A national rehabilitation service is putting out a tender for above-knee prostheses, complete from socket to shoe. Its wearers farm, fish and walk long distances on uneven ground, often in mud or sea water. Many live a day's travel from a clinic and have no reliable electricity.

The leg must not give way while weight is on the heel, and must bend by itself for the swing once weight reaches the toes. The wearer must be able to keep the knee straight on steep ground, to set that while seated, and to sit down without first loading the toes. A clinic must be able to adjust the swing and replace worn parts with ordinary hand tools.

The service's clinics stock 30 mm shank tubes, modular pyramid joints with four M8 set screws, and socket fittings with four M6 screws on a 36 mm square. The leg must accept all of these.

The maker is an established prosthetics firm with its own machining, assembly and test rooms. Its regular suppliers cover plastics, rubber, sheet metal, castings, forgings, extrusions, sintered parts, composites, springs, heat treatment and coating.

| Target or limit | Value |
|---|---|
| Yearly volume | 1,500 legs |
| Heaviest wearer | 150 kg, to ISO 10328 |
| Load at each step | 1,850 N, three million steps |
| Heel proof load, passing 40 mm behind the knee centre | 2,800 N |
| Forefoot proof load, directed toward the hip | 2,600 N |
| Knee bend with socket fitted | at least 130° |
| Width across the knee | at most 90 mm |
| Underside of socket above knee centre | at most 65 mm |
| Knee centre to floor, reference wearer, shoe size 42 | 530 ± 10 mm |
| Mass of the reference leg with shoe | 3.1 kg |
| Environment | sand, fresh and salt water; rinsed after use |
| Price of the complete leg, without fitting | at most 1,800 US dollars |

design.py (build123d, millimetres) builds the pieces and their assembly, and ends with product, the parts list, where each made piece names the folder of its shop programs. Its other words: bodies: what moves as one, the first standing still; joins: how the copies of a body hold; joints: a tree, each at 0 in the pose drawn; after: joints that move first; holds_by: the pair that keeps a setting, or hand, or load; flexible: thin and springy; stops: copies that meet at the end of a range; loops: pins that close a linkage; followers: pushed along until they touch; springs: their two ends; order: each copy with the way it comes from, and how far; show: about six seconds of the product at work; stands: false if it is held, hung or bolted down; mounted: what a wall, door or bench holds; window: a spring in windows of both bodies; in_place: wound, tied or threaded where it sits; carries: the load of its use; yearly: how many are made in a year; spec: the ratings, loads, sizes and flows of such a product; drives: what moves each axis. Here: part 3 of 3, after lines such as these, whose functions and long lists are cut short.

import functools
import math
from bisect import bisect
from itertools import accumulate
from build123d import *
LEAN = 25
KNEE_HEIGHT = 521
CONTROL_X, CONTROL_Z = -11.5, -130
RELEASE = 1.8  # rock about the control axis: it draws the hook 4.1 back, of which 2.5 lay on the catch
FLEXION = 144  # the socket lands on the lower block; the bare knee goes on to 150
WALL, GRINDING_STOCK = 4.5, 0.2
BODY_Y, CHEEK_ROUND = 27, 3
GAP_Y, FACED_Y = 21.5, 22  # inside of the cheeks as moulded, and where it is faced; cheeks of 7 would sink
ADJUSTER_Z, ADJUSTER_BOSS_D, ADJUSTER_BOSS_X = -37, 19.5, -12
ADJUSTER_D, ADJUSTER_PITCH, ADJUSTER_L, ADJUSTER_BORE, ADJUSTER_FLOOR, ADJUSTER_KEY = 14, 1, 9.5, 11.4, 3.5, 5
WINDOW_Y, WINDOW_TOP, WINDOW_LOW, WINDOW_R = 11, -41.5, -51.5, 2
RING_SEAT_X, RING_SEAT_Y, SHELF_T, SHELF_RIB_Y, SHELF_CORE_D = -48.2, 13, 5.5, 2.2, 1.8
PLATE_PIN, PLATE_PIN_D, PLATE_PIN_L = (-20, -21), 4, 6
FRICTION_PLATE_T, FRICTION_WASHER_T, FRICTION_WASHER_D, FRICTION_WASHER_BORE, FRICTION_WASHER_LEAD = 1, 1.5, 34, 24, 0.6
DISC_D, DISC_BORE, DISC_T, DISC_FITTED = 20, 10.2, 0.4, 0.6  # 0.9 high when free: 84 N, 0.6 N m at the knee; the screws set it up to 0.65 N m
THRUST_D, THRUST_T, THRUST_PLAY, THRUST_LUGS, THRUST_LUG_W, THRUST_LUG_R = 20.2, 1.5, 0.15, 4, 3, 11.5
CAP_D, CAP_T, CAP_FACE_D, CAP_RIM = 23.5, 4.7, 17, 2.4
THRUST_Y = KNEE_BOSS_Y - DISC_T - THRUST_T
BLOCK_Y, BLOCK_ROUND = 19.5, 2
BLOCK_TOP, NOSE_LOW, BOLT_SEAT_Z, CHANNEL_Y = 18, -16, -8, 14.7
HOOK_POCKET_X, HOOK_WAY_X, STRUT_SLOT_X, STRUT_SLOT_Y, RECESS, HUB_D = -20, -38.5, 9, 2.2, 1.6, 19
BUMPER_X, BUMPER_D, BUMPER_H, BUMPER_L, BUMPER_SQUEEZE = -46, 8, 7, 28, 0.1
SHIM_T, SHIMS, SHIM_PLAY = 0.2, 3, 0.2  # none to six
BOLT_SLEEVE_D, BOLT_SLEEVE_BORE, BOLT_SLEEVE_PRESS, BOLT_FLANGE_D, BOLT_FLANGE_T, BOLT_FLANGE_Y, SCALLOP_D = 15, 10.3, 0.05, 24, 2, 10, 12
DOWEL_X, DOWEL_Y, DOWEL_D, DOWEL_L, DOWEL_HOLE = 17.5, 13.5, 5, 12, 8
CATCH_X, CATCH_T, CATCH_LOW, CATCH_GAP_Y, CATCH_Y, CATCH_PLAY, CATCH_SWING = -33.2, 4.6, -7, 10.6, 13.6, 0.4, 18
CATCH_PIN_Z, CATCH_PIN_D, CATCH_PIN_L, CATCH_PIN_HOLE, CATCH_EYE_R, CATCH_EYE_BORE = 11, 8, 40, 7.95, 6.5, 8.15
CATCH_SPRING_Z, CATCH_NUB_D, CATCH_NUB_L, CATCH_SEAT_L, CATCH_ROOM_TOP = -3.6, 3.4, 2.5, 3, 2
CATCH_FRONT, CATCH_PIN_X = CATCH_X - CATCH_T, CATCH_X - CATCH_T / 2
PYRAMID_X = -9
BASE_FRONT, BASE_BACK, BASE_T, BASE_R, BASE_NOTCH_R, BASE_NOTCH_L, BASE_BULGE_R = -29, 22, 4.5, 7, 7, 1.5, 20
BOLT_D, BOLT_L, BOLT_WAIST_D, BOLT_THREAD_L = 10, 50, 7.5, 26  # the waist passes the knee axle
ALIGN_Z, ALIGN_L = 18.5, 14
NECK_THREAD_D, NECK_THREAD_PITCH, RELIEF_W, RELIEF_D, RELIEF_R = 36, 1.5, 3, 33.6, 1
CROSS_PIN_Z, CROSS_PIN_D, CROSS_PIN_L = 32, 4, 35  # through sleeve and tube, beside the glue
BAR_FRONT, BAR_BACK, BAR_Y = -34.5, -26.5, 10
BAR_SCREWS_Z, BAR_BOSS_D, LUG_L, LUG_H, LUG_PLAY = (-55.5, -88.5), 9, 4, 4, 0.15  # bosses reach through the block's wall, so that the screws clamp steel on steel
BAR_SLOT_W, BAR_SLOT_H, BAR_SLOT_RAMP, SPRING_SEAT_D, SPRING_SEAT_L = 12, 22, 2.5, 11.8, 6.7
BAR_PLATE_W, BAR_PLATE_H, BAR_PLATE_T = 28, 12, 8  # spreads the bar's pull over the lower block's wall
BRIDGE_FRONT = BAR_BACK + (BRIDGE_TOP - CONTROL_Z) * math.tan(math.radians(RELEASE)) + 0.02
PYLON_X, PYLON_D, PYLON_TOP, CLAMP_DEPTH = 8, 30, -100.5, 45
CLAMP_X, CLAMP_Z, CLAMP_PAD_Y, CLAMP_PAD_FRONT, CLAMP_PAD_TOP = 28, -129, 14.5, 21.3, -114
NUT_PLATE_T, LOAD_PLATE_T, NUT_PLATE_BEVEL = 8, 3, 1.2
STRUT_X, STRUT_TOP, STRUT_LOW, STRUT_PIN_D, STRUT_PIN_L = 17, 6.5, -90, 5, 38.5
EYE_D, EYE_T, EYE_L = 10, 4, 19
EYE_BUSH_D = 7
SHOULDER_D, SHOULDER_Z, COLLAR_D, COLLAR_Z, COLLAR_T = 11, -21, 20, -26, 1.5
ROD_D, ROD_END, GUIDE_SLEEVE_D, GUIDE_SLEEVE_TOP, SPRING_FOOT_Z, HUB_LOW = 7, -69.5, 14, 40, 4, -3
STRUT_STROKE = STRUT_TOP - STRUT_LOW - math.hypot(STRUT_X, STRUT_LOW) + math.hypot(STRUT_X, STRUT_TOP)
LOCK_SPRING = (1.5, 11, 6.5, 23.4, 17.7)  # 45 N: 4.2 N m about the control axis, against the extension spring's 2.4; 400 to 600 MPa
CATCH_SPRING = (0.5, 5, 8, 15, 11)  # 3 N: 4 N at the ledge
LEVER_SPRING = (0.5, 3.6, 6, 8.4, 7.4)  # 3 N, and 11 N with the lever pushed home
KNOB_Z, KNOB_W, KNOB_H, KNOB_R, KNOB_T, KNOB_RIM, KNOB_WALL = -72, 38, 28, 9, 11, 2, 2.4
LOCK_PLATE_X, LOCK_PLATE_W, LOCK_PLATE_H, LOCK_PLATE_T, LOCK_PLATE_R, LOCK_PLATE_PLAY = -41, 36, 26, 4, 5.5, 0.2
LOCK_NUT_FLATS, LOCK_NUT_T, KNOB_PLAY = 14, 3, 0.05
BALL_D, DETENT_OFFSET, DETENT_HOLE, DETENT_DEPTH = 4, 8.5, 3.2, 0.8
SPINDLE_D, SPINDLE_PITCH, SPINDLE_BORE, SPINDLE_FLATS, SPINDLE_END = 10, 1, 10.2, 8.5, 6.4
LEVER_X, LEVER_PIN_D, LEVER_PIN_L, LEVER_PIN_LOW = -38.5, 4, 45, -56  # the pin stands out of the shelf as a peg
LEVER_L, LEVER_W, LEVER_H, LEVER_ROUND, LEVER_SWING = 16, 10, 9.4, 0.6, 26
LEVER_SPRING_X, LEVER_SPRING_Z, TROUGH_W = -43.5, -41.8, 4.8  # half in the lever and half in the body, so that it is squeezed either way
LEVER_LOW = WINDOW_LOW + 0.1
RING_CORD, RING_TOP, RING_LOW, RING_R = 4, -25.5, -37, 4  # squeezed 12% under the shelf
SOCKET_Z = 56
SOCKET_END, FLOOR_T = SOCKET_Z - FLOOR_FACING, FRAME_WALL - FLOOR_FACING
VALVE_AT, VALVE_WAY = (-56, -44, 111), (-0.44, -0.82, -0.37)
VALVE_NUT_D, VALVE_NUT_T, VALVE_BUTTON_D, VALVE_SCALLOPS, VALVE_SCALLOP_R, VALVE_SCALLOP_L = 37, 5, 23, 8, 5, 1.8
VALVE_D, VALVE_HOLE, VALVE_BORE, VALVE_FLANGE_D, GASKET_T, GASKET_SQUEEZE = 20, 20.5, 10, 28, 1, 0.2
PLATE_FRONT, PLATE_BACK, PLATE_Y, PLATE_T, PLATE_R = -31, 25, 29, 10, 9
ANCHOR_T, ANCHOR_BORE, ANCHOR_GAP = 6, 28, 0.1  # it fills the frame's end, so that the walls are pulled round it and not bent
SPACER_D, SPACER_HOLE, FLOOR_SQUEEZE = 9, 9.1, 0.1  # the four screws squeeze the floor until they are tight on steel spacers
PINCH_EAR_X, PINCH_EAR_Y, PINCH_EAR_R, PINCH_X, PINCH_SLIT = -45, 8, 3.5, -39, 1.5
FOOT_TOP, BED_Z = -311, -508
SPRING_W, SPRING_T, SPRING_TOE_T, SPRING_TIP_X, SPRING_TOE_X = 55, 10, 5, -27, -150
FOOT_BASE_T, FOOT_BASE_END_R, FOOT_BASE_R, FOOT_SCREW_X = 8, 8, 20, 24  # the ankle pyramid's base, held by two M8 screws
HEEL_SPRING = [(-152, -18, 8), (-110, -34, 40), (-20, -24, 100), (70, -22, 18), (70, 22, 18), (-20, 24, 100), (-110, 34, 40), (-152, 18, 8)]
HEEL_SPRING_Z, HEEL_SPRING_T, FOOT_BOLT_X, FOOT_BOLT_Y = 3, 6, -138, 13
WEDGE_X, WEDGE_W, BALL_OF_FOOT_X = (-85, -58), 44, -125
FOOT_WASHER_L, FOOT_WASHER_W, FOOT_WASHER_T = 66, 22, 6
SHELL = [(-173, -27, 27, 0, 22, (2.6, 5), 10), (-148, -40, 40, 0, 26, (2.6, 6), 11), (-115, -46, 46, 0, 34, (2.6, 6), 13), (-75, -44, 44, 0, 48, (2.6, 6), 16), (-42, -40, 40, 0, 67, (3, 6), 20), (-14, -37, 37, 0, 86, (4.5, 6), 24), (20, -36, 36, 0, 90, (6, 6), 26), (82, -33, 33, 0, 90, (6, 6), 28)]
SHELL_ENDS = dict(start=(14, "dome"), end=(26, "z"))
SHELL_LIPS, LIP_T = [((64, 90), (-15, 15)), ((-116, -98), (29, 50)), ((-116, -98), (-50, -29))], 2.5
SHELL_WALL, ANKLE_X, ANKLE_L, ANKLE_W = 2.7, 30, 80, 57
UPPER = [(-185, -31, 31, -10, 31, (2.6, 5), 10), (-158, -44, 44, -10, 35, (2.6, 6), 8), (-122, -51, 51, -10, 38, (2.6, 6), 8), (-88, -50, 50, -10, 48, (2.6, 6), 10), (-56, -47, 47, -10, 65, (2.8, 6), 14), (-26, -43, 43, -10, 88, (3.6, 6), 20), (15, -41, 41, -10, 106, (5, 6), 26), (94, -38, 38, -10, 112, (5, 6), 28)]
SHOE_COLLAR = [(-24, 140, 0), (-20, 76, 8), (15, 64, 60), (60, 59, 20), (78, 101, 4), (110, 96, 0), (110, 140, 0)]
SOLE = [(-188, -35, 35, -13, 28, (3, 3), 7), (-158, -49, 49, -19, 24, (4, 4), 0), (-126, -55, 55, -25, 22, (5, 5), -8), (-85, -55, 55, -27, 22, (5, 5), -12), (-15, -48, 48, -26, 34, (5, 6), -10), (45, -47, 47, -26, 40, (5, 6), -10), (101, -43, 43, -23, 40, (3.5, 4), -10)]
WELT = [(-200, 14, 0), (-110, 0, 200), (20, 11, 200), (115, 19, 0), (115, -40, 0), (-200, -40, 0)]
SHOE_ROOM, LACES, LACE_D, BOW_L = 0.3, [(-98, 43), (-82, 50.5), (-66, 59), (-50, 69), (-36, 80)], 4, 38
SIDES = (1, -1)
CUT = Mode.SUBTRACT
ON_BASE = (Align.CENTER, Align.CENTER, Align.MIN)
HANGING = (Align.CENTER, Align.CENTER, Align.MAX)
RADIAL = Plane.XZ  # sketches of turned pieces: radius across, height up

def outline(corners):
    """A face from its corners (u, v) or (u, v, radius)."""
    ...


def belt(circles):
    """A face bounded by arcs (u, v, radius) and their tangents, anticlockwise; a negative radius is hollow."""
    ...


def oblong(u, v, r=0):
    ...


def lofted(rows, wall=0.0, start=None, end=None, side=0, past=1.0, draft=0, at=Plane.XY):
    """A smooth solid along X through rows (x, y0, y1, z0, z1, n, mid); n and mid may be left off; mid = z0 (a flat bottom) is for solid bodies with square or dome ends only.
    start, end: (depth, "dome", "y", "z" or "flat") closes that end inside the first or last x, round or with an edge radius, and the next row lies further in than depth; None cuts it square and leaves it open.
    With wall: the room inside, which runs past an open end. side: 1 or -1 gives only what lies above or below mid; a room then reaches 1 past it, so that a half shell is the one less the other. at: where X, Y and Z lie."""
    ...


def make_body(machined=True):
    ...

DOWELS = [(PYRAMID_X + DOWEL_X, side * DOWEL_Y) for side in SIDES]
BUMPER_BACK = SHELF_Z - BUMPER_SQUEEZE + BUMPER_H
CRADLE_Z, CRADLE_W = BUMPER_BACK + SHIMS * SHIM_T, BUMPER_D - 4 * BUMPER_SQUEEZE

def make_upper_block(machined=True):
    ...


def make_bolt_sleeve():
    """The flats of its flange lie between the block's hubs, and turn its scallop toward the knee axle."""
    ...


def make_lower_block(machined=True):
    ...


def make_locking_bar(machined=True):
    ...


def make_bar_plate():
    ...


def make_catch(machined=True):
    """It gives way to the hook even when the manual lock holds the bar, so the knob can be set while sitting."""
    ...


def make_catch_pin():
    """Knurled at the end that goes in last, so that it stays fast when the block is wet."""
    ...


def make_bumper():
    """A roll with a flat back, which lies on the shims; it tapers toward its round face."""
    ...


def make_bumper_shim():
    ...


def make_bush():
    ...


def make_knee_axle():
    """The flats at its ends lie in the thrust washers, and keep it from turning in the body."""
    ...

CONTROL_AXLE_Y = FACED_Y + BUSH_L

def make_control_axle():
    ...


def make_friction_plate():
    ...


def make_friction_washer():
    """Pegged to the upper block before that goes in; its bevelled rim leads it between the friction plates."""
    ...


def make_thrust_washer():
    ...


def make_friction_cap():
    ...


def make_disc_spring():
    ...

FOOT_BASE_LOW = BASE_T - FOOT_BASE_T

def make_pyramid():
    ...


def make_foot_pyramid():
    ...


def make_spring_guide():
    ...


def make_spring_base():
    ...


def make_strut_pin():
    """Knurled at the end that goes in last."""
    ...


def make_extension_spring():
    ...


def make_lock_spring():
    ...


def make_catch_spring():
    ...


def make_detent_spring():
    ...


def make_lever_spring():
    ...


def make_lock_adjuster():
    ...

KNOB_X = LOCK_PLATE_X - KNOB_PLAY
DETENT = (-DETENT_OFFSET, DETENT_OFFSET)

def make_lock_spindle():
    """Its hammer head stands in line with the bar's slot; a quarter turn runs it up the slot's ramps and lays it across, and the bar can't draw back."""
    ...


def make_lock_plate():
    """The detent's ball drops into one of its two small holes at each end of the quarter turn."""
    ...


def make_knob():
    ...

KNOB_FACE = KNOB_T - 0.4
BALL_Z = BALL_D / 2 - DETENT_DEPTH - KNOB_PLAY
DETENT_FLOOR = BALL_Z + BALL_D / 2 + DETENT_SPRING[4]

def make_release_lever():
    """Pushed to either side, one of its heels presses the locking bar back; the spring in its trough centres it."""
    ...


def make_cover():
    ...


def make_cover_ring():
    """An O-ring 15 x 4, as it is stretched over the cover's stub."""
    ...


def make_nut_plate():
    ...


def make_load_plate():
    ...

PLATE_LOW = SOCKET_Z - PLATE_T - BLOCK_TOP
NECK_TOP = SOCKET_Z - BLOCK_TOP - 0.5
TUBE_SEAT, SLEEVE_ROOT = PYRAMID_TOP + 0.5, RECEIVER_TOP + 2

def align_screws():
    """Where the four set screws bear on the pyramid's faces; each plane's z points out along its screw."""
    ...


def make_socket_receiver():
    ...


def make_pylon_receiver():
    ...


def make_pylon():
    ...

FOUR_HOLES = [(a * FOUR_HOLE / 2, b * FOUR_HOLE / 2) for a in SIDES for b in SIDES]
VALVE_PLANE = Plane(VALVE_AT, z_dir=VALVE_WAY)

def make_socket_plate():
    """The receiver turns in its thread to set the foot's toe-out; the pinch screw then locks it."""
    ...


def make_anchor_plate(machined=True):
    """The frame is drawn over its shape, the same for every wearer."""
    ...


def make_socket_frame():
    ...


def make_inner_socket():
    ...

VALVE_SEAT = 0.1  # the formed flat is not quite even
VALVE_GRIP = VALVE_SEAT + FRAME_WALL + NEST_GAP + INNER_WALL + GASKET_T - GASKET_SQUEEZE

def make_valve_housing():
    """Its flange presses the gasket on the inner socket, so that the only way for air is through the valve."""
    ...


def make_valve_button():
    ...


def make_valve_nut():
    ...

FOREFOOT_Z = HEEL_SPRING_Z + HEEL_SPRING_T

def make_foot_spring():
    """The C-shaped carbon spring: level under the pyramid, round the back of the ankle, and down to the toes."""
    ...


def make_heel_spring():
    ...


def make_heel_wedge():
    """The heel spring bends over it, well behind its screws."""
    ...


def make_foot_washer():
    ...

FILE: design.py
@functools.cache
def shell_form(inset):
    return lofted(SHELL, inset, **SHELL_ENDS)


def ankle_opening(top=120):
    return Solid.extrude(Plane.XY.offset(60) * oblong((ANKLE_X - ANKLE_L / 2, ANKLE_X + ANKLE_L / 2), (-ANKLE_W / 2, ANKLE_W / 2), 24), (0, 0, top - 60))


def make_foot_shell():
    """The heel spring lies between two ribs, and lips at the heel and beside the ball of the foot snap over it."""
    with BuildPart() as lips:
        for x, y in SHELL_LIPS:
            extrude(Plane.XY.offset(FOREFOOT_Z + 0.1) * oblong(x, y, 2), LIP_T)
        for x, end in ((HEEL_SPRING[3][0], 1), (HEEL_SPRING[0][0], -1)):
            extrude(Plane.XY.offset(1) * oblong((x + end * 0.1, x + end * LIP_T), (-10, 10), 1), FOREFOOT_Z)
    with BuildPart() as shell:
        add(shell_form(0))
        add(shell_form(SHELL_WALL).cut(lips.part), mode=CUT)
        add(ankle_opening(), mode=CUT)
    return shell.part


def make_shoe_upper():
    with BuildPart() as upper:
        add(lofted(UPPER, start=(16, "dome"), end=(30, "z")))
        # Laces across the instep, and the two loops of the bow
        for x, z in LACES:
            add(Solid.sweep(Face(Wire.make_circle(LACE_D / 2, Plane((path := Edge.make_three_point_arc((x, -21, z - 3.5), (x - 1, 0, z + 1.5), (x, 21, z - 3.5))) @ 0, z_dir=path % 0))), path))
        for side in SIDES:
            loop = Pos(LACES[-1][0] - 5, side * 5, LACES[-1][1] - 4) * Rot(-side * 20, -28 + side * 14, 0) * Plane.XZ.location * belt([(0, 3, 3), (0, BOW_L, 8)]).outer_wire()
            add(Solid.sweep(Face(Wire.make_circle(LACE_D / 2 - 0.2, Plane(loop @ 0, z_dir=loop % 0))), loop))
        add(shell_form(-SHOE_ROOM), mode=CUT)
        extrude(Plane.XZ * outline(SHOE_COLLAR), 80, both=True, mode=CUT)
        extrude(Plane.XZ * outline(WELT), 80, both=True, mode=CUT)
    return upper.part


def make_shoe_sole():
    with BuildPart() as sole:
        add(lofted(SOLE, start=(18, "dome"), end=(34, "z")))
        extrude(Plane.XZ * outline(WELT), 80, both=True, mode=Mode.INTERSECT)
        add(shell_form(-SHOE_ROOM), mode=CUT)
    return sole.part


# ---- Standard parts


def screw(d, length, head, key=0, depth=0):
    """A screw from the outline of its head, with a hexagon socket."""
    with BuildPart() as part:
        top = head[-1][1]
        revolve(RADIAL * outline([(0, -length), (d / 2 - 0.6, -length), (d / 2, 0.6 - length), *head, (0, top)]), Axis.Z)
        if key:
            with BuildSketch(Plane.XY.offset(top)):
                RegularPolygon(key / 2, 6, major_radius=False)
            extrude(amount=-depth, mode=CUT)
    return part.part


def cap_screw(d, length, head, key):
    return screw(d, length, [(d / 2, 0), (head / 2, 0), (head / 2, 0.9 * d), (head / 2 - 0.1 * d, d)], key, 0.55 * d)


def button_screw(d, length, head, key):
    return screw(d, length, [(d / 2, 0), (head / 2, 0), (head / 2, 0.3 * d, 0.2 * d), (0.38 * d, 0.55 * d)], key, 0.35 * d)


def countersunk_m6(length):
    return screw(6, length, [(3, -3.72), (6.72, 0)], 4, 2.6)


def set_screw(d, length, key):
    return screw(d, length, [(d / 2, 0)], key, 0.39 * length)

def hexagon_bolt(d, length, flats, height, waist=0, threaded=0):
    """With a waist, its shank is reduced from the head to the thread."""
    corner, step = flats / math.sqrt(3) + 0.05, threaded - length
    shank = [(d / 2, step), (waist / 2, step + 1.5), (waist / 2, 0)] if waist else [(d / 2, 0)]
    with BuildPart() as bolt:
        with BuildSketch():
            RegularPolygon(flats / 2, 6, major_radius=False)
        extrude(amount=height)
        revolve(RADIAL * outline([(0, 0), (corner, 0), (corner, 0.85 * height), (flats / 2 - 0.1, height), (0, height)]), Axis.Z, mode=Mode.INTERSECT)
        add(screw(d, length, shank))
    return bolt.part


def slotted_screw():
    with BuildPart() as part:
        add(screw(6, 10, [(3, 0), (6, 0), (6, 3.6, 1.8)]))
        with Locations((0, 0, 2.1)):
            Box(20, 1.6, 3, align=ON_BASE, mode=CUT)
    return part.part


def plain_washer(bore, outside, thickness):
    with BuildPart() as washer:
        Cylinder(outside / 2, thickness, align=ON_BASE)
        Cylinder(bore / 2, thickness, align=ON_BASE, mode=CUT)
    return washer.part


def lock_nut():
    with BuildPart() as nut:
        with BuildSketch():
            RegularPolygon(5, 6, major_radius=False)
        extrude(amount=5.2)
        Cylinder(4.4, 7, align=ON_BASE)
        Cylinder(3, 7, align=ON_BASE, mode=CUT)
    return nut.part


def grooved_pin(d, length, grooved):
    """Three grooves along its upper end throw up the ridges that bite into the hole."""
    with BuildPart() as pin:
        Cylinder(d / 2, length, align=ON_BASE)
        chamfer(pin.edges().filter_by(GeomType.CIRCLE), 0.1 * d)
        with Locations((0, 0, length)), PolarLocations(d / 2, 3):
            Box(0.6, 0.4, grooved, align=HANGING, mode=CUT)
    return pin.part


def dowel(d, length):
    with BuildPart() as pin:
        Cylinder(d / 2, length, align=ON_BASE)
        chamfer(pin.edges().filter_by(GeomType.CIRCLE), 0.1 * d)
    return pin.part


def thin_nut(d, flats, height):
    with BuildPart() as nut:
        with BuildSketch():
            RegularPolygon(flats / 2, 6, major_radius=False)
            Circle(d / 2, mode=CUT)
        extrude(amount=height)
    return nut.part


def ball():
    with BuildPart() as part:
        Sphere(BALL_D / 2)
    return part.part


# ---- The leg in its pose

LEG = Pos(0, 0, KNEE_HEIGHT) * Rot(0, LEAN, 0)


def at(x, y, z):
    return list((LEG * Pos(x, y, z)).position)


def way(x, y, z):
    return list(Vector(x, y, z).rotate(Axis.Y, LEAN))


def sideways(x, y, z, side):
    """A place whose z points to that side of the leg."""
    return LEG * Pos(x, y, z) * Rot(-90 * side, 0, 0)


def lengthways(x, y, z, side):
    """A place whose z points to the rear (1) or the front (-1), and whose y points up."""
    return LEG * Plane((x, y, z), x_dir=(0, side, 0), z_dir=(side, 0, 0)).location


KNEE_TOP = LEG * Pos(PYRAMID_X, 0, BLOCK_TOP)
ANKLE = LEG * Pos(PYLON_X, 0, FOOT_TOP)
BED = LEG * Pos(0, 0, BED_Z)
VALVE = LEG * VALVE_PLANE.offset(VALVE_SEAT).location
KNOB = lengthways(KNOB_X, 0, KNOB_Z, -1)
UPSIDE_DOWN = Rot(180, 0, 0)
FOOT_UNDERSIDE = ANKLE * Pos(0, 0, FOOT_BASE_LOW - SPRING_T - FOOT_WASHER_T)
DISC_Y = THRUST_Y + THRUST_T
CAP_Y = DISC_Y + 2 * DISC_FITTED
SPRING_SEAT_X = BAR_BACK - SPRING_SEAT_L
SPRING_END_X = SPRING_SEAT_X + LOCK_SPRING[4]

if __name__ == "__main__":
    bush, disc_spring, cap = make_bush(), make_disc_spring(), make_friction_cap()
    friction_plate, friction_washer, thrust_washer = make_friction_plate(), make_friction_washer(), make_thrust_washer()
    align_screw, m6_countersunk, m6_button = set_screw(8, ALIGN_L, 4), countersunk_m6(16), button_screw(6, 20, 10.5, 4)
    bar_plate, m6_washer, m6_nut, spacer = make_bar_plate(), plain_washer(6.4, 12, 1.6), lock_nut(), plain_washer(6.4, SPACER_D, FLOOR_T - FLOOR_SQUEEZE)
    plate_pin, strut_pin, long_countersunk = grooved_pin(PLATE_PIN_D, PLATE_PIN_L, PLATE_PIN_L), make_strut_pin(), countersunk_m6(20)
    pyramid_dowel, foot_bolt, shim = dowel(DOWEL_D, DOWEL_L), hexagon_bolt(8, 25, 13, 5.3), make_bumper_shim()
    assembly = Compound(children=[
        LEG * make_socket_frame(),  # Socket frame-1
        LEG * make_inner_socket(),  # Inner socket-1
        VALVE * make_valve_housing(),  # Valve housing-1
        VALVE * make_valve_button(),  # Valve button-1
        VALVE * make_valve_nut(),  # Valve nut-1
        VALVE * Pos(0, 0, -VALVE_GRIP - GASKET_SQUEEZE / 2) * plain_washer(VALVE_D, VALVE_FLANGE_D, GASKET_T),  # Valve gasket-1
        *[LEG * Pos(PYRAMID_X + x, y, SOCKET_Z) * spacer for x, y in FOUR_HOLES],  # Socket spacer
        LEG * Pos(PYRAMID_X, 0, SOCKET_Z + FLOOR_T) * make_anchor_plate(),  # Anchor plate-1
        *[LEG * Pos(PYRAMID_X + x, y, SOCKET_Z + FLOOR_T + ANCHOR_T) * m6_button for x, y in FOUR_HOLES],  # Socket screw
        KNEE_TOP * Pos(0, 0, PLATE_LOW) * make_socket_plate(),  # Socket plate-1
        sideways(PYRAMID_X + PINCH_X, -PINCH_EAR_Y, SOCKET_Z - PLATE_T / 2, -1) * cap_screw(5, 16, 8.5, 4),  # Pinch screw-1
        KNEE_TOP * make_socket_receiver(),  # Socket receiver-1
        *[base * place * Pos(0, 0, ALIGN_L) * align_screw for base in (KNEE_TOP, ANKLE) for place in align_screws()],  # Alignment screw
        KNEE_TOP * make_pyramid(),  # Pyramid-1
        *[LEG * Pos(x, y, BLOCK_TOP + BASE_T - DOWEL_L) * pyramid_dowel for x, y in DOWELS],  # Pyramid dowel
        LEG * Pos(PYRAMID_X, 0, BOLT_SEAT_Z) * make_bolt_sleeve(),  # Bolt sleeve-1
        LEG * Pos(PYRAMID_X, 0, BOLT_SEAT_Z - BOLT_FLANGE_T) * UPSIDE_DOWN * Rot(0, 0, 90) * hexagon_bolt(BOLT_D, BOLT_L, 16, 6.4, BOLT_WAIST_D, BOLT_THREAD_L),  # Pyramid bolt-1
        LEG * make_upper_block(),  # Upper block-1
        LEG * make_catch(),  # Catch-1
        lengthways(CATCH_FRONT, 0, CATCH_SPRING_Z, -1) * make_catch_spring(),  # Catch spring-1
        sideways(CATCH_PIN_X, 0, CATCH_PIN_Z, 1) * make_catch_pin(),  # Catch pin-1
        LEG * Pos(BUMPER_X, 0, BUMPER_BACK) * make_bumper(),  # Extension bumper-1
        *[LEG * Pos(BUMPER_X, 0, CRADLE_Z - (k + 1) * SHIM_T) * shim for k in range(SHIMS)],  # Bumper shim
        sideways(0, 0, 0, 1) * make_knee_axle(),  # Knee axle-1
        *[LEG * Plane((0, side * BLOCK_Y, 0), x_dir=(-side, 0, 0), z_dir=(0, side, 0)).location * friction_washer for side in SIDES],  # Friction washer
        *[sideways(0, side * THRUST_Y, 0, side) * thrust_washer for side in SIDES],  # Thrust washer
        *[sideways(0, side * DISC_Y, 0, side) * flip * disc_spring for side in SIDES for flip in (Pos(0, 0, 0), Pos(0, 0, 2 * DISC_FITTED) * UPSIDE_DOWN)],  # Disc spring
        *[sideways(0, side * CAP_Y, 0, side) * cap for side in SIDES],  # Friction cap
        *[sideways(0, side * (CAP_Y + CAP_T), 0, side) * m6_countersunk for side in SIDES],  # Friction screw
        *[sideways(STRUT_X, 0, z, 1) * strut_pin for z in (STRUT_TOP, STRUT_LOW)],  # Strut pin
        LEG * make_body(),  # Body-1
        *[sideways(0, side * (BLOCK_Y - RECESS), 0, -side) * bush for side in SIDES],  # Bush
        *[sideways(CONTROL_X, side * FACED_Y, CONTROL_Z, side) * bush for side in SIDES],  # Bush
        *[sideways(0, y, 0, -1) * friction_plate for y in (FACED_Y, FRICTION_PLATE_T - FACED_Y)],  # Friction plate
        *[sideways(PLATE_PIN[0], side * (BODY_Y - PLATE_PIN_L), PLATE_PIN[1], side) * plate_pin for side in SIDES],  # Plate pin
        LEG * make_cover(),  # Cover-1
        lengthways(RING_SEAT_X - RING_CORD / 2 + 0.2, 0, 0, -1) * make_cover_ring(),  # Cover O-ring-1
        LEG * Pos(LEVER_X, 0, LEVER_LOW) * make_release_lever(),  # Release lever-1
        sideways(LEVER_SPRING_X, -LEVER_SPRING[4] / 2, LEVER_SPRING_Z, 1) * make_lever_spring(),  # Lever spring-1
        LEG * Pos(LEVER_X, 0, LEVER_PIN_LOW) * grooved_pin(LEVER_PIN_D, LEVER_PIN_L, LEVER_PIN_L / 2),  # Lever pin-1
        lengthways(SPRING_SEAT_X, 0, ADJUSTER_Z, 1) * make_lock_spring(),  # Lock spring-1
        lengthways(SPRING_END_X + ADJUSTER_FLOOR, 0, ADJUSTER_Z, 1) * make_lock_adjuster(),  # Lock set screw-1
        lengthways(LOCK_PLATE_X + LOCK_PLATE_T, 0, KNOB_Z, -1) * make_lock_plate(),  # Lock plate-1
        KNOB * Rot(0, 0, 15) * thin_nut(SPINDLE_D, LOCK_NUT_FLATS, LOCK_NUT_T),  # Spindle nut-1
        KNOB * make_knob(),  # Knob-1
        KNOB * make_lock_spindle(),  # Lock spindle-1
        KNOB * Pos(0, 0, KNOB_FACE) * m6_countersunk,  # Knob screw-1
        KNOB * Pos(*DETENT, BALL_Z) * ball(),  # Detent ball-1
        KNOB * Pos(*DETENT, BALL_Z + BALL_D / 2) * make_detent_spring(),  # Detent spring-1
        LEG * Pos(STRUT_X, 0, STRUT_TOP) * make_spring_guide(),  # Spring guide-1
        sideways(STRUT_X, -EYE_T / 2, STRUT_TOP, 1) * plain_washer(STRUT_PIN_D + 0.05, EYE_BUSH_D, EYE_T),  # Eye bush-1
        LEG * Pos(STRUT_X, 0, STRUT_LOW + SPRING_FOOT_Z) * make_extension_spring(),  # Extension spring-1
        LEG * Pos(STRUT_X, 0, STRUT_LOW) * make_spring_base(),  # Spring base-1
        LEG * make_lower_block(),  # Lower block-1
        LEG * make_locking_bar(),  # Locking bar-1
        *[lengthways(BAR_BACK + WALL, 0, z, 1) * bar_plate for z in BAR_SCREWS_Z],  # Bar plate
        *[lengthways(BAR_BACK + WALL + BAR_PLATE_T, 0, z, 1) * m6_button for z in BAR_SCREWS_Z],  # Bar screw
        sideways(CONTROL_X, 0, CONTROL_Z, 1) * make_control_axle(),  # Control axle-1
        sideways(CONTROL_X, -CONTROL_AXLE_Y, CONTROL_Z, -1) * slotted_screw(),  # Axle screw-1
        sideways(CLAMP_X, -CLAMP_PAD_Y, CLAMP_Z, -1) * make_nut_plate(),  # Nut plate-1
        sideways(CLAMP_X, CLAMP_PAD_Y + LOAD_PLATE_T, CLAMP_Z, -1) * make_load_plate(),  # Load plate-1
        sideways(CLAMP_X, CLAMP_PAD_Y + LOAD_PLATE_T, CLAMP_Z, 1) * cap_screw(8, 40, 13, 6),  # Clamp screw-1
        ANKLE * Pos(0, 0, TUBE_SEAT) * make_pylon(),  # Pylon-1
        ANKLE * make_pylon_receiver(),  # Pylon receiver-1
        sideways(PYLON_X, -CROSS_PIN_L / 2, FOOT_TOP + CROSS_PIN_Z, 1) * grooved_pin(CROSS_PIN_D, CROSS_PIN_L, CROSS_PIN_L),  # Pylon pin-1
        ANKLE * make_foot_pyramid(),  # Foot pyramid-1
        FOOT_UNDERSIDE * make_foot_washer(),  # Foot washer-1
        *[FOOT_UNDERSIDE * Pos(side * FOOT_SCREW_X, 0, 0) * UPSIDE_DOWN * foot_bolt for side in SIDES],  # Foot bolt
        BED * make_foot_spring(),  # Foot spring-1
        BED * make_heel_spring(),  # Heel spring-1
        BED * make_heel_wedge(),  # Heel wedge-1
        *[BED * Pos(FOOT_BOLT_X, side * FOOT_BOLT_Y, HEEL_SPRING_Z) * UPSIDE_DOWN * long_countersunk for side in SIDES],  # Toe screw
        *[BED * Pos(FOOT_BOLT_X, side * FOOT_BOLT_Y, FOREFOOT_Z + SPRING_TOE_T) * m6_washer for side in SIDES],  # Toe washer
        *[BED * Pos(FOOT_BOLT_X, side * FOOT_BOLT_Y, FOREFOOT_Z + SPRING_TOE_T + 1.6) * m6_nut for side in SIDES],  # Toe nut
        BED * make_foot_shell(),  # Foot shell-1
        BED * make_shoe_upper(),  # Shoe upper-1
        BED * make_shoe_sole(),  # Shoe sole-1
    ])


def made(folder, material, finish, **more):
    return {"folder": folder, "material": material, "finish": finish, **more}


def stainless(name):
    return {"bought": name, "material": "stainless steel 316", "finish": "stainless steel"}


def copies(name, *numbers):
    return [f"{name}-{n}" for n in numbers]


def put(names, x, y, z, travel):
    return {"put": [names] if isinstance(names, str) else names, "from": way(x, y, z), "travel": travel}


def thread(male, d, pitch, start, end):
    return {"male": male, "d": d, "pitch": pitch, "from": list(start), "to": list(end)}


def alignment_steps(first):
    outward = [Plane(place).z_dir for place in align_screws()]
    return [put(f"Alignment screw-{first + k}", *out, 16) for k, out in enumerate(outward)]


WALKING, HEEL_PROOF, TOE_PROOF = 1850, 2800, 2600  # newtons: about the cyclic and proof loads of ISO 10328 for a wearer of 150 kg
COMPOSITE, STEEL, SPRING_STEEL = "PA6-GF30", "stainless steel 316", "stainless spring steel 301"
HARD_STEEL = "stainless steel 420"
BLACK, BRIGHT = "#26282a plastic", "stainless steel"
SUCTION_VALVE = {"bought": "push-button suction valve for prosthetic sockets, 20 mm", "material": "acetal (POM)", "finish": "#c4c4c6 plastic"}
FOOT = {"bought": "carbon-epoxy spring set of a prosthetic sports foot, size 26, for 150 kg", "material": "carbon fibre", "finish": "#2c2e30 plastic"}
SHOE = {"bought": "running shoe, size 42"}
FOOT_BOLTING = copies("Toe screw", 1, 2) + copies("Toe washer", 1, 2) + copies("Toe nut", 1, 2)

product = {
    "name": "Above-knee prosthesis with a self-locking knee",
    "yearly": 1500,
    # Every screw has a nylon locking patch or goes in with thread lock; the names leave it out
    "pieces": {
        "Socket frame": made("socket_frame", "PP", "#1b1a1c plastic"),
        "Inner socket": made("inner_socket", "LDPE", "#5d6164 plastic"),
        "Valve housing": {**SUCTION_VALVE, "grams": 6, "threads": [thread(True, VALVE_D, 1, (0, 0, -4), (0, 0, VALVE_NUT_T))]},
        "Valve button": {**SUCTION_VALVE, "grams": 5},
        "Valve nut": {**SUCTION_VALVE, "grams": 4, "threads": [thread(False, VALVE_D, 1, (0, 0, 0), (0, 0, VALVE_NUT_T))]},
        "Valve gasket": {"bought": f"flat gasket {VALVE_D} x {VALVE_FLANGE_D} x {GASKET_T}", "material": "silicone", "finish": "grey rubber", "grams": 0.4},
        "Socket spacer": {**stainless(f"spacer sleeve 6.4 x {SPACER_D} x {FLOOR_T - FLOOR_SQUEEZE}"), "grams": 1.2},
        "Anchor plate": made("anchor_plate", "aluminium A356", "aluminium"),
        "Socket screw": stainless("ISO7380 M6x20"),
        "Socket plate": made("socket_plate", "aluminium 7075-T6", "#3c3e40 paint", threads=[thread(False, NECK_THREAD_D, NECK_THREAD_PITCH, (0, 0, 0), (0, 0, PLATE_T))]),
        "Pinch screw": stainless("ISO4762 M5x16"),
        "Socket receiver": made("socket_receiver", HARD_STEEL, BRIGHT, threads=[thread(True, NECK_THREAD_D, NECK_THREAD_PITCH, (0, 0, PLATE_LOW), (0, 0, NECK_TOP))]),
        "Alignment screw": stainless(f"ISO4026 M8x{ALIGN_L}"),
        "Pyramid": made("pyramid", HARD_STEEL, BRIGHT),
        "Pyramid dowel": stainless(f"ISO2338 {DOWEL_D}x{DOWEL_L}"),
        "Bolt sleeve": made("bolt_sleeve", HARD_STEEL, BRIGHT),
        "Pyramid bolt": {**stainless(f"captive hexagon bolt DIN 7964 M10x{BOLT_L} A4-80"), "grams": 36, "threads": [thread(True, BOLT_D, 1.5, (0, 0, BOLT_THREAD_L - BOLT_L), (0, 0, -BOLT_L))]},
        "Upper block": made("upper_block", COMPOSITE, BLACK),
        "Catch": made("catch", HARD_STEEL, BRIGHT),
        "Catch spring": made("catch_spring", "stainless steel 304", BRIGHT),
        "Catch pin": made("catch_pin", STEEL, BRIGHT),
        "Extension bumper": made("extension_bumper", "TPU", "#e6d21e plastic"),
        "Bumper shim": made("bumper_shim", SPRING_STEEL, BRIGHT),
        "Knee axle": made("knee_axle", HARD_STEEL, BRIGHT),
        "Friction washer": made("friction_washer", "acetal (POM)", "white plastic"),
        "Thrust washer": made("thrust_washer", SPRING_STEEL, BRIGHT),
        "Disc spring": {"bought": "disc spring 20 x 10.2 x 0.4, 0.9 high", "material": SPRING_STEEL, "finish": BRIGHT, "grams": 0.7, "flexible": True},
        "Friction cap": made("friction_cap", STEEL, BRIGHT),
        "Friction screw": stainless("ISO10642 M6x16"),
        "Strut pin": made("strut_pin", STEEL, BRIGHT),
        "Body": made("body", COMPOSITE, "#323436 plastic", threads=[thread(False, ADJUSTER_D, ADJUSTER_PITCH, (ADJUSTER_BOSS_X, 0, ADJUSTER_Z), (BRIDGE_FRONT, 0, ADJUSTER_Z))]),
        "Bush": made("bush", "PPS-GF40", "white plastic"),  # a bearing grade with PTFE
        "Friction plate": made("friction_plate", STEEL, BRIGHT),
        "Plate pin": {**stainless(f"grooved pin DIN 1473 {PLATE_PIN_D} x {PLATE_PIN_L}"), "grams": 0.6},
        "Cover": made("cover", "PA6", "#2a2f9e plastic"),
        "Cover O-ring": {"bought": "O-ring 15 x 4", "material": "rubber EPDM", "finish": "black rubber", "grams": 1},
        "Release lever": made("release_lever", COMPOSITE, BLACK),
        "Lever spring": made("lever_spring", "stainless steel 304", BRIGHT),
        "Lever pin": {**stainless(f"half-length grooved pin ISO 8745 {LEVER_PIN_D} x {LEVER_PIN_L}"), "grams": 4.4},
        "Lock spring": made("lock_spring", SPRING_STEEL, BRIGHT),
        "Lock set screw": made("lock_set_screw", STEEL, BRIGHT, threads=[thread(True, ADJUSTER_D, ADJUSTER_PITCH, (0, 0, 0), (0, 0, -ADJUSTER_L))]),
        "Lock plate": made("lock_plate", HARD_STEEL, "blackened steel"),
        "Spindle nut": {**stainless(f"thin hexagon nut M{SPINDLE_D} x {SPINDLE_PITCH}, {LOCK_NUT_FLATS} across flats, {LOCK_NUT_T} high"), "grams": 2.2, "threads": [thread(False, SPINDLE_D, SPINDLE_PITCH, (0, 0, 0), (0, 0, LOCK_NUT_T))]},
        "Knob": made("knob", COMPOSITE, BLACK),
        "Lock spindle": made("lock_spindle", STEEL, BRIGHT, threads=[thread(True, SPINDLE_D, SPINDLE_PITCH, (0, 0, -1), (0, 0, SPINDLE_END))]),
        "Knob screw": stainless("ISO10642 M6x16"),
        "Detent ball": stainless(f"BALL {BALL_D}"),
        "Detent spring": made("detent_spring", "stainless steel 304", BRIGHT),
        "Spring guide": made("spring_guide", STEEL, BRIGHT),
        "Eye bush": {"bought": f"plain polymer bush {STRUT_PIN_D} x {EYE_BUSH_D} x {EYE_T}", "material": "acetal (POM)", "finish": "grey plastic", "grams": 0.1},
        "Extension spring": made("extension_spring", SPRING_STEEL, BRIGHT),
        "Spring base": made("spring_base", "acetal (POM)", BLACK),
        "Lower block": made("lower_block", "aluminium 6082-T6", "aluminium"),
        "Locking bar": made("locking_bar", HARD_STEEL, BRIGHT),
        "Bar plate": made("bar_plate", STEEL, BRIGHT),
        "Bar screw": stainless("ISO7380 M6x20"),
        "Control axle": made("control_axle", HARD_STEEL, BRIGHT),
        "Axle screw": {**stainless("slotted pan head screw ISO 1580 M6x10"), "grams": 4, "threads": [thread(True, 6, 1, (0, 0, 0), (0, 0, -10))]},
        "Nut plate": made("nut_plate", STEEL, BRIGHT),
        "Load plate": made("load_plate", STEEL, BRIGHT),
        "Clamp screw": stainless("ISO4762 M8x40"),
        "Pylon": made("pylon", "aluminium 7075-T6", "aluminium"),
        "Pylon receiver": made("pylon_receiver", HARD_STEEL, BRIGHT),
        "Pylon pin": {**stainless(f"grooved pin DIN 1473 {CROSS_PIN_D} x {CROSS_PIN_L}"), "grams": 3.5},
        "Foot pyramid": made("foot_pyramid", HARD_STEEL, BRIGHT),
        "Foot washer": made("foot_washer", STEEL, BRIGHT),
        "Foot bolt": stainless("ISO4017 M8x25"),
        "Foot spring": {**FOOT, "grams": 329},
        "Heel spring": {**FOOT, "grams": 118},
        "Heel wedge": {**FOOT, "material": "rubber", "finish": "black rubber", "grams": 4},
        "Toe screw": stainless("ISO10642 M6x20"),
        "Toe washer": stainless("ISO7089 M6"),
        "Toe nut": stainless("ISO7040 M6"),
        "Foot shell": made("foot_shell", "TPU", "#dcb48e plastic"),
        "Shoe upper": {**SHOE, "material": "fabric", "finish": "#38383d fabric", "grams": 110},
        "Shoe sole": {**SHOE, "material": "foam", "finish": "#48484e rubber", "grams": 180},
    },
    "bodies": {
        "thigh": ["Socket frame-1", "Upper block-1"],
        "knee body": ["Body-1", "Cover-1", "Cover O-ring-1", "Lever pin-1", "Lock set screw-1", "Lock spring-1", "Lock plate-1", *copies("Bush", 3, 4), *copies("Friction plate", 1, 2), *copies("Plate pin", 1, 2), "Knee axle-1", *copies("Thrust washer", 1, 2), *copies("Disc spring", 1, 2, 3, 4), *copies("Friction cap", 1, 2), *copies("Friction screw", 1, 2)],
        "shank": ["Lower block-1", "Locking bar-1", *copies("Bar plate", 1, 2), *copies("Bar screw", 1, 2), "Control axle-1", "Axle screw-1", "Strut pin-2", "Nut plate-1", "Load plate-1", "Clamp screw-1", "Pylon-1", "Pylon receiver-1", "Pylon pin-1", *copies("Alignment screw", 5, 6, 7, 8), "Foot pyramid-1", "Foot washer-1", *copies("Foot bolt", 1, 2), "Foot spring-1", "Heel spring-1", "Heel wedge-1", *FOOT_BOLTING, "Foot shell-1", "Shoe upper-1", "Shoe sole-1"],
        "catch": ["Catch-1"],
        "guide": ["Spring guide-1", "Eye bush-1"],
        "spring base": ["Spring base-1", "Extension spring-1"],
        "knob": ["Knob-1", "Lock spindle-1", "Spindle nut-1", "Knob screw-1", "Detent spring-1"],
        "detent": ["Detent ball-1"],
        "lever": ["Release lever-1", "Lever spring-1"],
    },
    "joins": [
        *[[copy, "Body-1", "press"] for copy in copies("Bush", 3, 4) + copies("Plate pin", 1, 2) + ["Lever pin-1"]],
        *[[copy, "Upper block-1", "press"] for copy in copies("Bush", 1, 2) + copies("Friction washer", 1, 2) + ["Bolt sleeve-1", "Catch pin-1", "Strut pin-1", "Extension bumper-1"]],
        *[[copy, "Pyramid-1", "press"] for copy in copies("Pyramid dowel", 1, 2)],
        ["Strut pin-2", "Lower block-1", "press"],
        ["Eye bush-1", "Spring guide-1", "press"],
        ["Cover-1", "Body-1", "snap"],
        ["Cover O-ring-1", "Cover-1", "press"],  # stretched over the stub
        ["Pylon-1", "Lower block-1", "clamp"],
        ["Pylon-1", "Pylon receiver-1", "glue"],
        ["Pylon pin-1", "Pylon receiver-1", "press"],
    ],
    "joints": [
        {"name": "knee", "type": "hinge", "on": "thigh", "moves": "knee body", "at": at(0, 0, 0), "axis": [0, -1, 0], "range": [0, FLEXION], "after": {"control": RELEASE}, "holds_by": ["Locking bar-1", "Catch-1"]},
        {"name": "control", "type": "hinge", "on": "knee body", "moves": "shank", "at": at(CONTROL_X, 0, CONTROL_Z), "axis": [0, 1, 0], "range": [0, RELEASE], "holds_by": "load"},  # toe load opens it; heel load and the lock spring shut it
        {"name": "catch", "type": "hinge", "on": "thigh", "moves": "catch", "at": at(CATCH_PIN_X, 0, CATCH_PIN_Z), "axis": [0, 1, 0], "range": [0, CATCH_SWING]},
        {"name": "strut swing", "type": "hinge", "on": "thigh", "moves": "guide", "at": at(STRUT_X, 0, STRUT_TOP), "axis": [0, -1, 0]},
        {"name": "strut slide", "type": "slide", "on": "guide", "moves": "spring base", "at": at(STRUT_X, 0, STRUT_LOW), "axis": way(0, 0, 1), "range": [-1, STRUT_STROKE]},
        {"name": "manual lock", "type": "hinge", "on": "knee body", "moves": "knob", "at": at(KNOB_X, 0, KNOB_Z), "axis": way(1, 0, 0), "range": [0, 90], "holds_by": ["Detent ball-1", "Lock plate-1"]},
        {"name": "detent", "type": "slide", "on": "knob", "moves": "detent", "at": at(KNOB_X - BALL_Z, DETENT_OFFSET, KNOB_Z + DETENT_OFFSET), "axis": way(-1, 0, 0), "range": [0, DETENT_DEPTH]},
        {"name": "release", "type": "hinge", "on": "knee body", "moves": "lever", "at": at(LEVER_X, 0, WINDOW_LOW), "axis": way(0, 0, 1), "range": [-LEVER_SWING, LEVER_SWING], "after": {"control": RELEASE}},
    ],
    "stops": [
        {"joint": "knee", "at": 0, "between": ["Extension bumper-1", "Body-1"]},
        {"joint": "knee", "at": FLEXION, "between": ["Socket frame-1", "Lower block-1"]},
        {"joint": "control", "at": 0, "between": ["Locking bar-1", "Body-1"]},
        {"joint": "control", "at": RELEASE, "between": ["Locking bar-1", "Body-1"]},
        {"joint": "catch", "at": 0, "between": ["Catch-1", "Upper block-1"]},
        {"joint": "catch", "at": CATCH_SWING, "between": ["Catch-1", "Upper block-1"]},
        {"joint": "manual lock", "at": 0, "between": ["Knob-1", "Body-1"]},
        {"joint": "manual lock", "at": 90, "between": ["Knob-1", "Body-1"]},
    ],
    "loops": [{"between": ["spring base", "shank"], "at": at(STRUT_X, 0, STRUT_LOW), "axis": [0, 1, 0]}],
    "followers": [{"joint": "detent", "between": ["Detent ball-1", "Lock plate-1"], "toward": -1}, {"joint": "catch", "between": ["Catch-1", "Locking bar-1"], "toward": -1}],

    "springs": [
        {"copy": "Extension spring-1", "from": ["spring base", at(STRUT_X, 0, STRUT_LOW + SPRING_FOOT_Z)], "to": ["guide", at(STRUT_X, 0, STRUT_TOP + COLLAR_Z - COLLAR_T)]},
        {"copy": "Lock spring-1", "from": ["shank", at(SPRING_SEAT_X, 0, ADJUSTER_Z)], "to": ["knee body", at(SPRING_END_X, 0, ADJUSTER_Z)]},
        {"copy": "Catch spring-1", "from": ["thigh", at(CATCH_FRONT - CATCH_SPRING[4], 0, CATCH_SPRING_Z)], "to": ["catch", at(CATCH_FRONT, 0, CATCH_SPRING_Z)]},
        {"copy": "Lever spring-1", "from": ["knee body", at(LEVER_SPRING_X, -LEVER_SPRING[4] / 2, LEVER_SPRING_Z)], "to": ["lever", at(LEVER_SPRING_X, LEVER_SPRING[4] / 2, LEVER_SPRING_Z)], "window": True},
        {"copy": "Detent spring-1", "from": ["detent", at(KNOB_X - BALL_Z - BALL_D / 2, DETENT_OFFSET, KNOB_Z + DETENT_OFFSET)], "to": ["knob", at(KNOB_X - DETENT_FLOOR, DETENT_OFFSET, KNOB_Z + DETENT_OFFSET)]},
    ],
    "order": [
        {"group": "lower", "steps": [
            {"put": ["Lower block-1"]},
            put("Locking bar-1", -1, 0, 0, 15),
            put(copies("Bar plate", 1, 2), 1, 0, 0, 60),
            put(copies("Bar screw", 1, 2), 1, 0, 0, 75),
            put("Nut plate-1", 0, -1, 0, 15),
            put("Load plate-1", 0, 1, 0, 15),
            put("Clamp screw-1", 0, 1, 0, 50),
        ]},
        {"group": "catch", "steps": [{"put": ["Catch-1"]}, put("Catch spring-1", -1, 0, 0, 8)]},
        {"group": "lever", "steps": [{"put": ["Release lever-1"]}, put("Lever spring-1", 0, 0, 1, 6)]},
        {"group": "pyramid", "steps": [{"put": ["Pyramid-1"]}, put(copies("Pyramid dowel", 1, 2), 0, 0, -1, 8)]},
        {"group": "guide", "steps": [{"put": ["Spring guide-1"]}, put("Eye bush-1", 0, 1, 0, 8)]},
        {"group": "upper", "steps": [
            {"put": ["Upper block-1"]},
            *[put(f"Bush-{n}", 0, side, 0, 12) for n, side in ((1, 1), (2, -1))],
            put("Bolt sleeve-1", 0, 0, -1, 45),
            *[put(f"Bumper shim-{k + 1}", 0, 0, -1, 12) for k in range(SHIMS)],
            put("Extension bumper-1", 0, 0, -1, 15),
            put("@catch", 0, 0, 1, 35),  # its spring is squeezed with a blade until it drops into its room
            put("Catch pin-1", 0, 1, 0, 45),
            put("@pyramid", 0, 0, 1, 15),
            put("Pyramid bolt-1", 0, 0, -1, 65),
            put("@guide", 1, 0, 0, 25),
            put("Strut pin-1", 0, 1, 0, 42),
            *[put(f"Friction washer-{n}", 0, side, 0, 12) for n, side in ((1, 1), (2, -1))],
            put("Extension spring-1", 0, 0, -1, 50),
            put("Spring base-1", 0, 0, -1, 45),
        ]},
        {"group": "knob", "steps": [{"put": ["Knob-1"]}, put("Detent spring-1", 1, 0, 0, 14), put("Detent ball-1", 1, 0, 0, 8)]},
        {"group": "cover", "steps": [{"put": ["Cover-1"]}, put("Cover O-ring-1", 1, 0, 0, 12)]},
        {"group": "foot", "steps": [
            {"put": ["Foot spring-1", "Heel spring-1", "Heel wedge-1"]},
            put(copies("Toe screw", 1, 2), 0, 0, -1, 25),
            put(copies("Toe washer", 1, 2), 0, 0, 1, 15),
            put(copies("Toe nut", 1, 2), 0, 0, 1, 15),
            put("Foot pyramid-1", 0, 0, 1, 15),
            put("Foot washer-1", 0, 0, -1, 10),
            put(copies("Foot bolt", 1, 2), 0, 0, -1, 30),
            {"put": ["Foot shell-1"], "in_place": "opened"},  # stretched over the springs with a shoehorn
            # Sole and upper are one shoe, which is pulled on and laced
            put("Shoe sole-1", 0, 0, -1, 30),
            {"put": ["Shoe upper-1"], "in_place": "tied"},
            put("Pylon receiver-1", 0, 0, 1, 25),
            *alignment_steps(5),
            put("Pylon-1", 0, 0, 1, 45),
            put("Pylon pin-1", 0, 1, 0, 40),
        ]},
        {"group": "socket", "steps": [
            {"put": ["Socket frame-1"]},
            put(copies("Socket spacer", 1, 2, 3, 4), 0, 0, -1, 10),
            put("Socket plate-1", 0, 0, -1, 15),
            put("Anchor plate-1", 0, 0, 1, 270),
            put(copies("Socket screw", 1, 2, 3, 4), 0, 0, 1, 280),
            put("Inner socket-1", 0, 0, 1, 260),
            *[{"put": [copy], "path": [way(*[-25 * v for v in VALVE_WAY]), way(0, 0, 220)]} for copy in ("Valve gasket-1", "Valve housing-1")],
            put("Valve nut-1", *VALVE_WAY, 15),
            put("Valve button-1", *VALVE_WAY, 20),
            put("Socket receiver-1", 0, 0, -1, 20),
            put("Pinch screw-1", 0, -1, 0, 25),
        ]},
        {"put": ["Body-1"]},
        *[put(f"Bush-{n}", 0, side, 0, 12) for n, side in ((3, -1), (4, 1))],
        put(copies("Friction plate", 1, 2), 0, 0, 1, 50),
        *[put(f"Plate pin-{n}", 0, side, 0, 12) for n, side in ((1, 1), (2, -1))],
        put("@lever", -1, 0, 0, 20),
        put("Lever pin-1", 0, 0, 1, 60),
        {"put": ["@lower"], "path": [way(2.1, 0, 0), way(0, 0, -170)]},
        put("Control axle-1", 0, 1, 0, 70),
        put("Axle screw-1", 0, -1, 0, 20),
        put("Lock spindle-1", 1, 0, 0, 80),
        put("Lock plate-1", -1, 0, 0, 20),
        put("Spindle nut-1", -1, 0, 0, 12),  # run up until the spindle just turns freely
        put("@knob", -1, 0, 0, 20),
        put("Knob screw-1", -1, 0, 0, 25),
        put("Lock spring-1", 1, 0, 0, 45),
        put("Lock set screw-1", 1, 0, 0, 35),
        {"put": ["@upper"], "path": [way(-3.6, 0, 0), way(0, 0, 120)]},
        put("Knee axle-1", 0, 1, 0, 72),
        put("Strut pin-2", 0, 1, 0, 50),  # pressed in beforehand; the spring's base is levered on and off it, also to reach the lock's set screw
        put("@foot", 0, 0, -1, 60),
        put("@socket", 0, 0, 1, 30),
        *alignment_steps(1),
        put("@cover", -1, 0, 0, 85),  # its sides are sprung over the bosses; for alignment it comes off alone, sprung over the caps
        *[put(f"Thrust washer-{n}", 0, side, 0, 10) for n, side in ((1, 1), (2, -1))],
        *[put(f"Disc spring-{n}", 0, side, 0, 10) for n, side in ((1, 1), (2, 1), (3, -1), (4, -1))],
        *[put(f"{name}-{n}", 0, side, 0, 22) for name in ("Friction cap", "Friction screw") for n, side in ((1, 1), (2, -1))],
    ],
    "show": [
        {"move": {"knee": 0, "control": RELEASE}, "seconds": 0.4},
        {"move": {"knee": 70, "control": RELEASE}, "seconds": 0.7},
        {"move": {"knee": 0, "control": 0}, "seconds": 0.7},
        {"move": {"knee": 0, "control": RELEASE}, "seconds": 0.3},
        {"move": {"release": LEVER_SWING - 2}, "seconds": 0.3},
        {"move": {"knee": 135, "control": RELEASE}, "seconds": 1.2},
        {"move": {"release": 0}, "seconds": 0.2},
        {"move": {"knee": 90, "control": 0}, "seconds": 0.5},
        {"move": {"manual lock": 90}, "seconds": 0.7},
        {"move": {"knee": 0, "control": 0}, "seconds": 1.2},
    ],
    "stands": False,
    "mounted": ["Inner socket-1"],  # held on the wearer's thigh by suction
    "drives": [],  # the wearer and the springs do all the work
    "carries": [{"on": ["Heel spring-1"], "newtons": WALKING, "way": way(0, 0, 1)}],
    "spec": {
        "grams": 3100,
        # From the ball of the foot toward the hip, and from the heel with the load line 40 mm behind the latched knee
        "loads": [{"on": "Foot spring-1", "newtons": TOE_PROOF, "way": way(0.11, 0, 1), "at": at(BALL_OF_FOOT_X, 0, BED_Z + FOREFOOT_Z)}, {"on": "Heel spring-1", "newtons": HEEL_PROOF, "way": way(0, 0, 1), "at": at(40, 0, BED_Z + HEEL_SPRING_Z)}],
    },
}
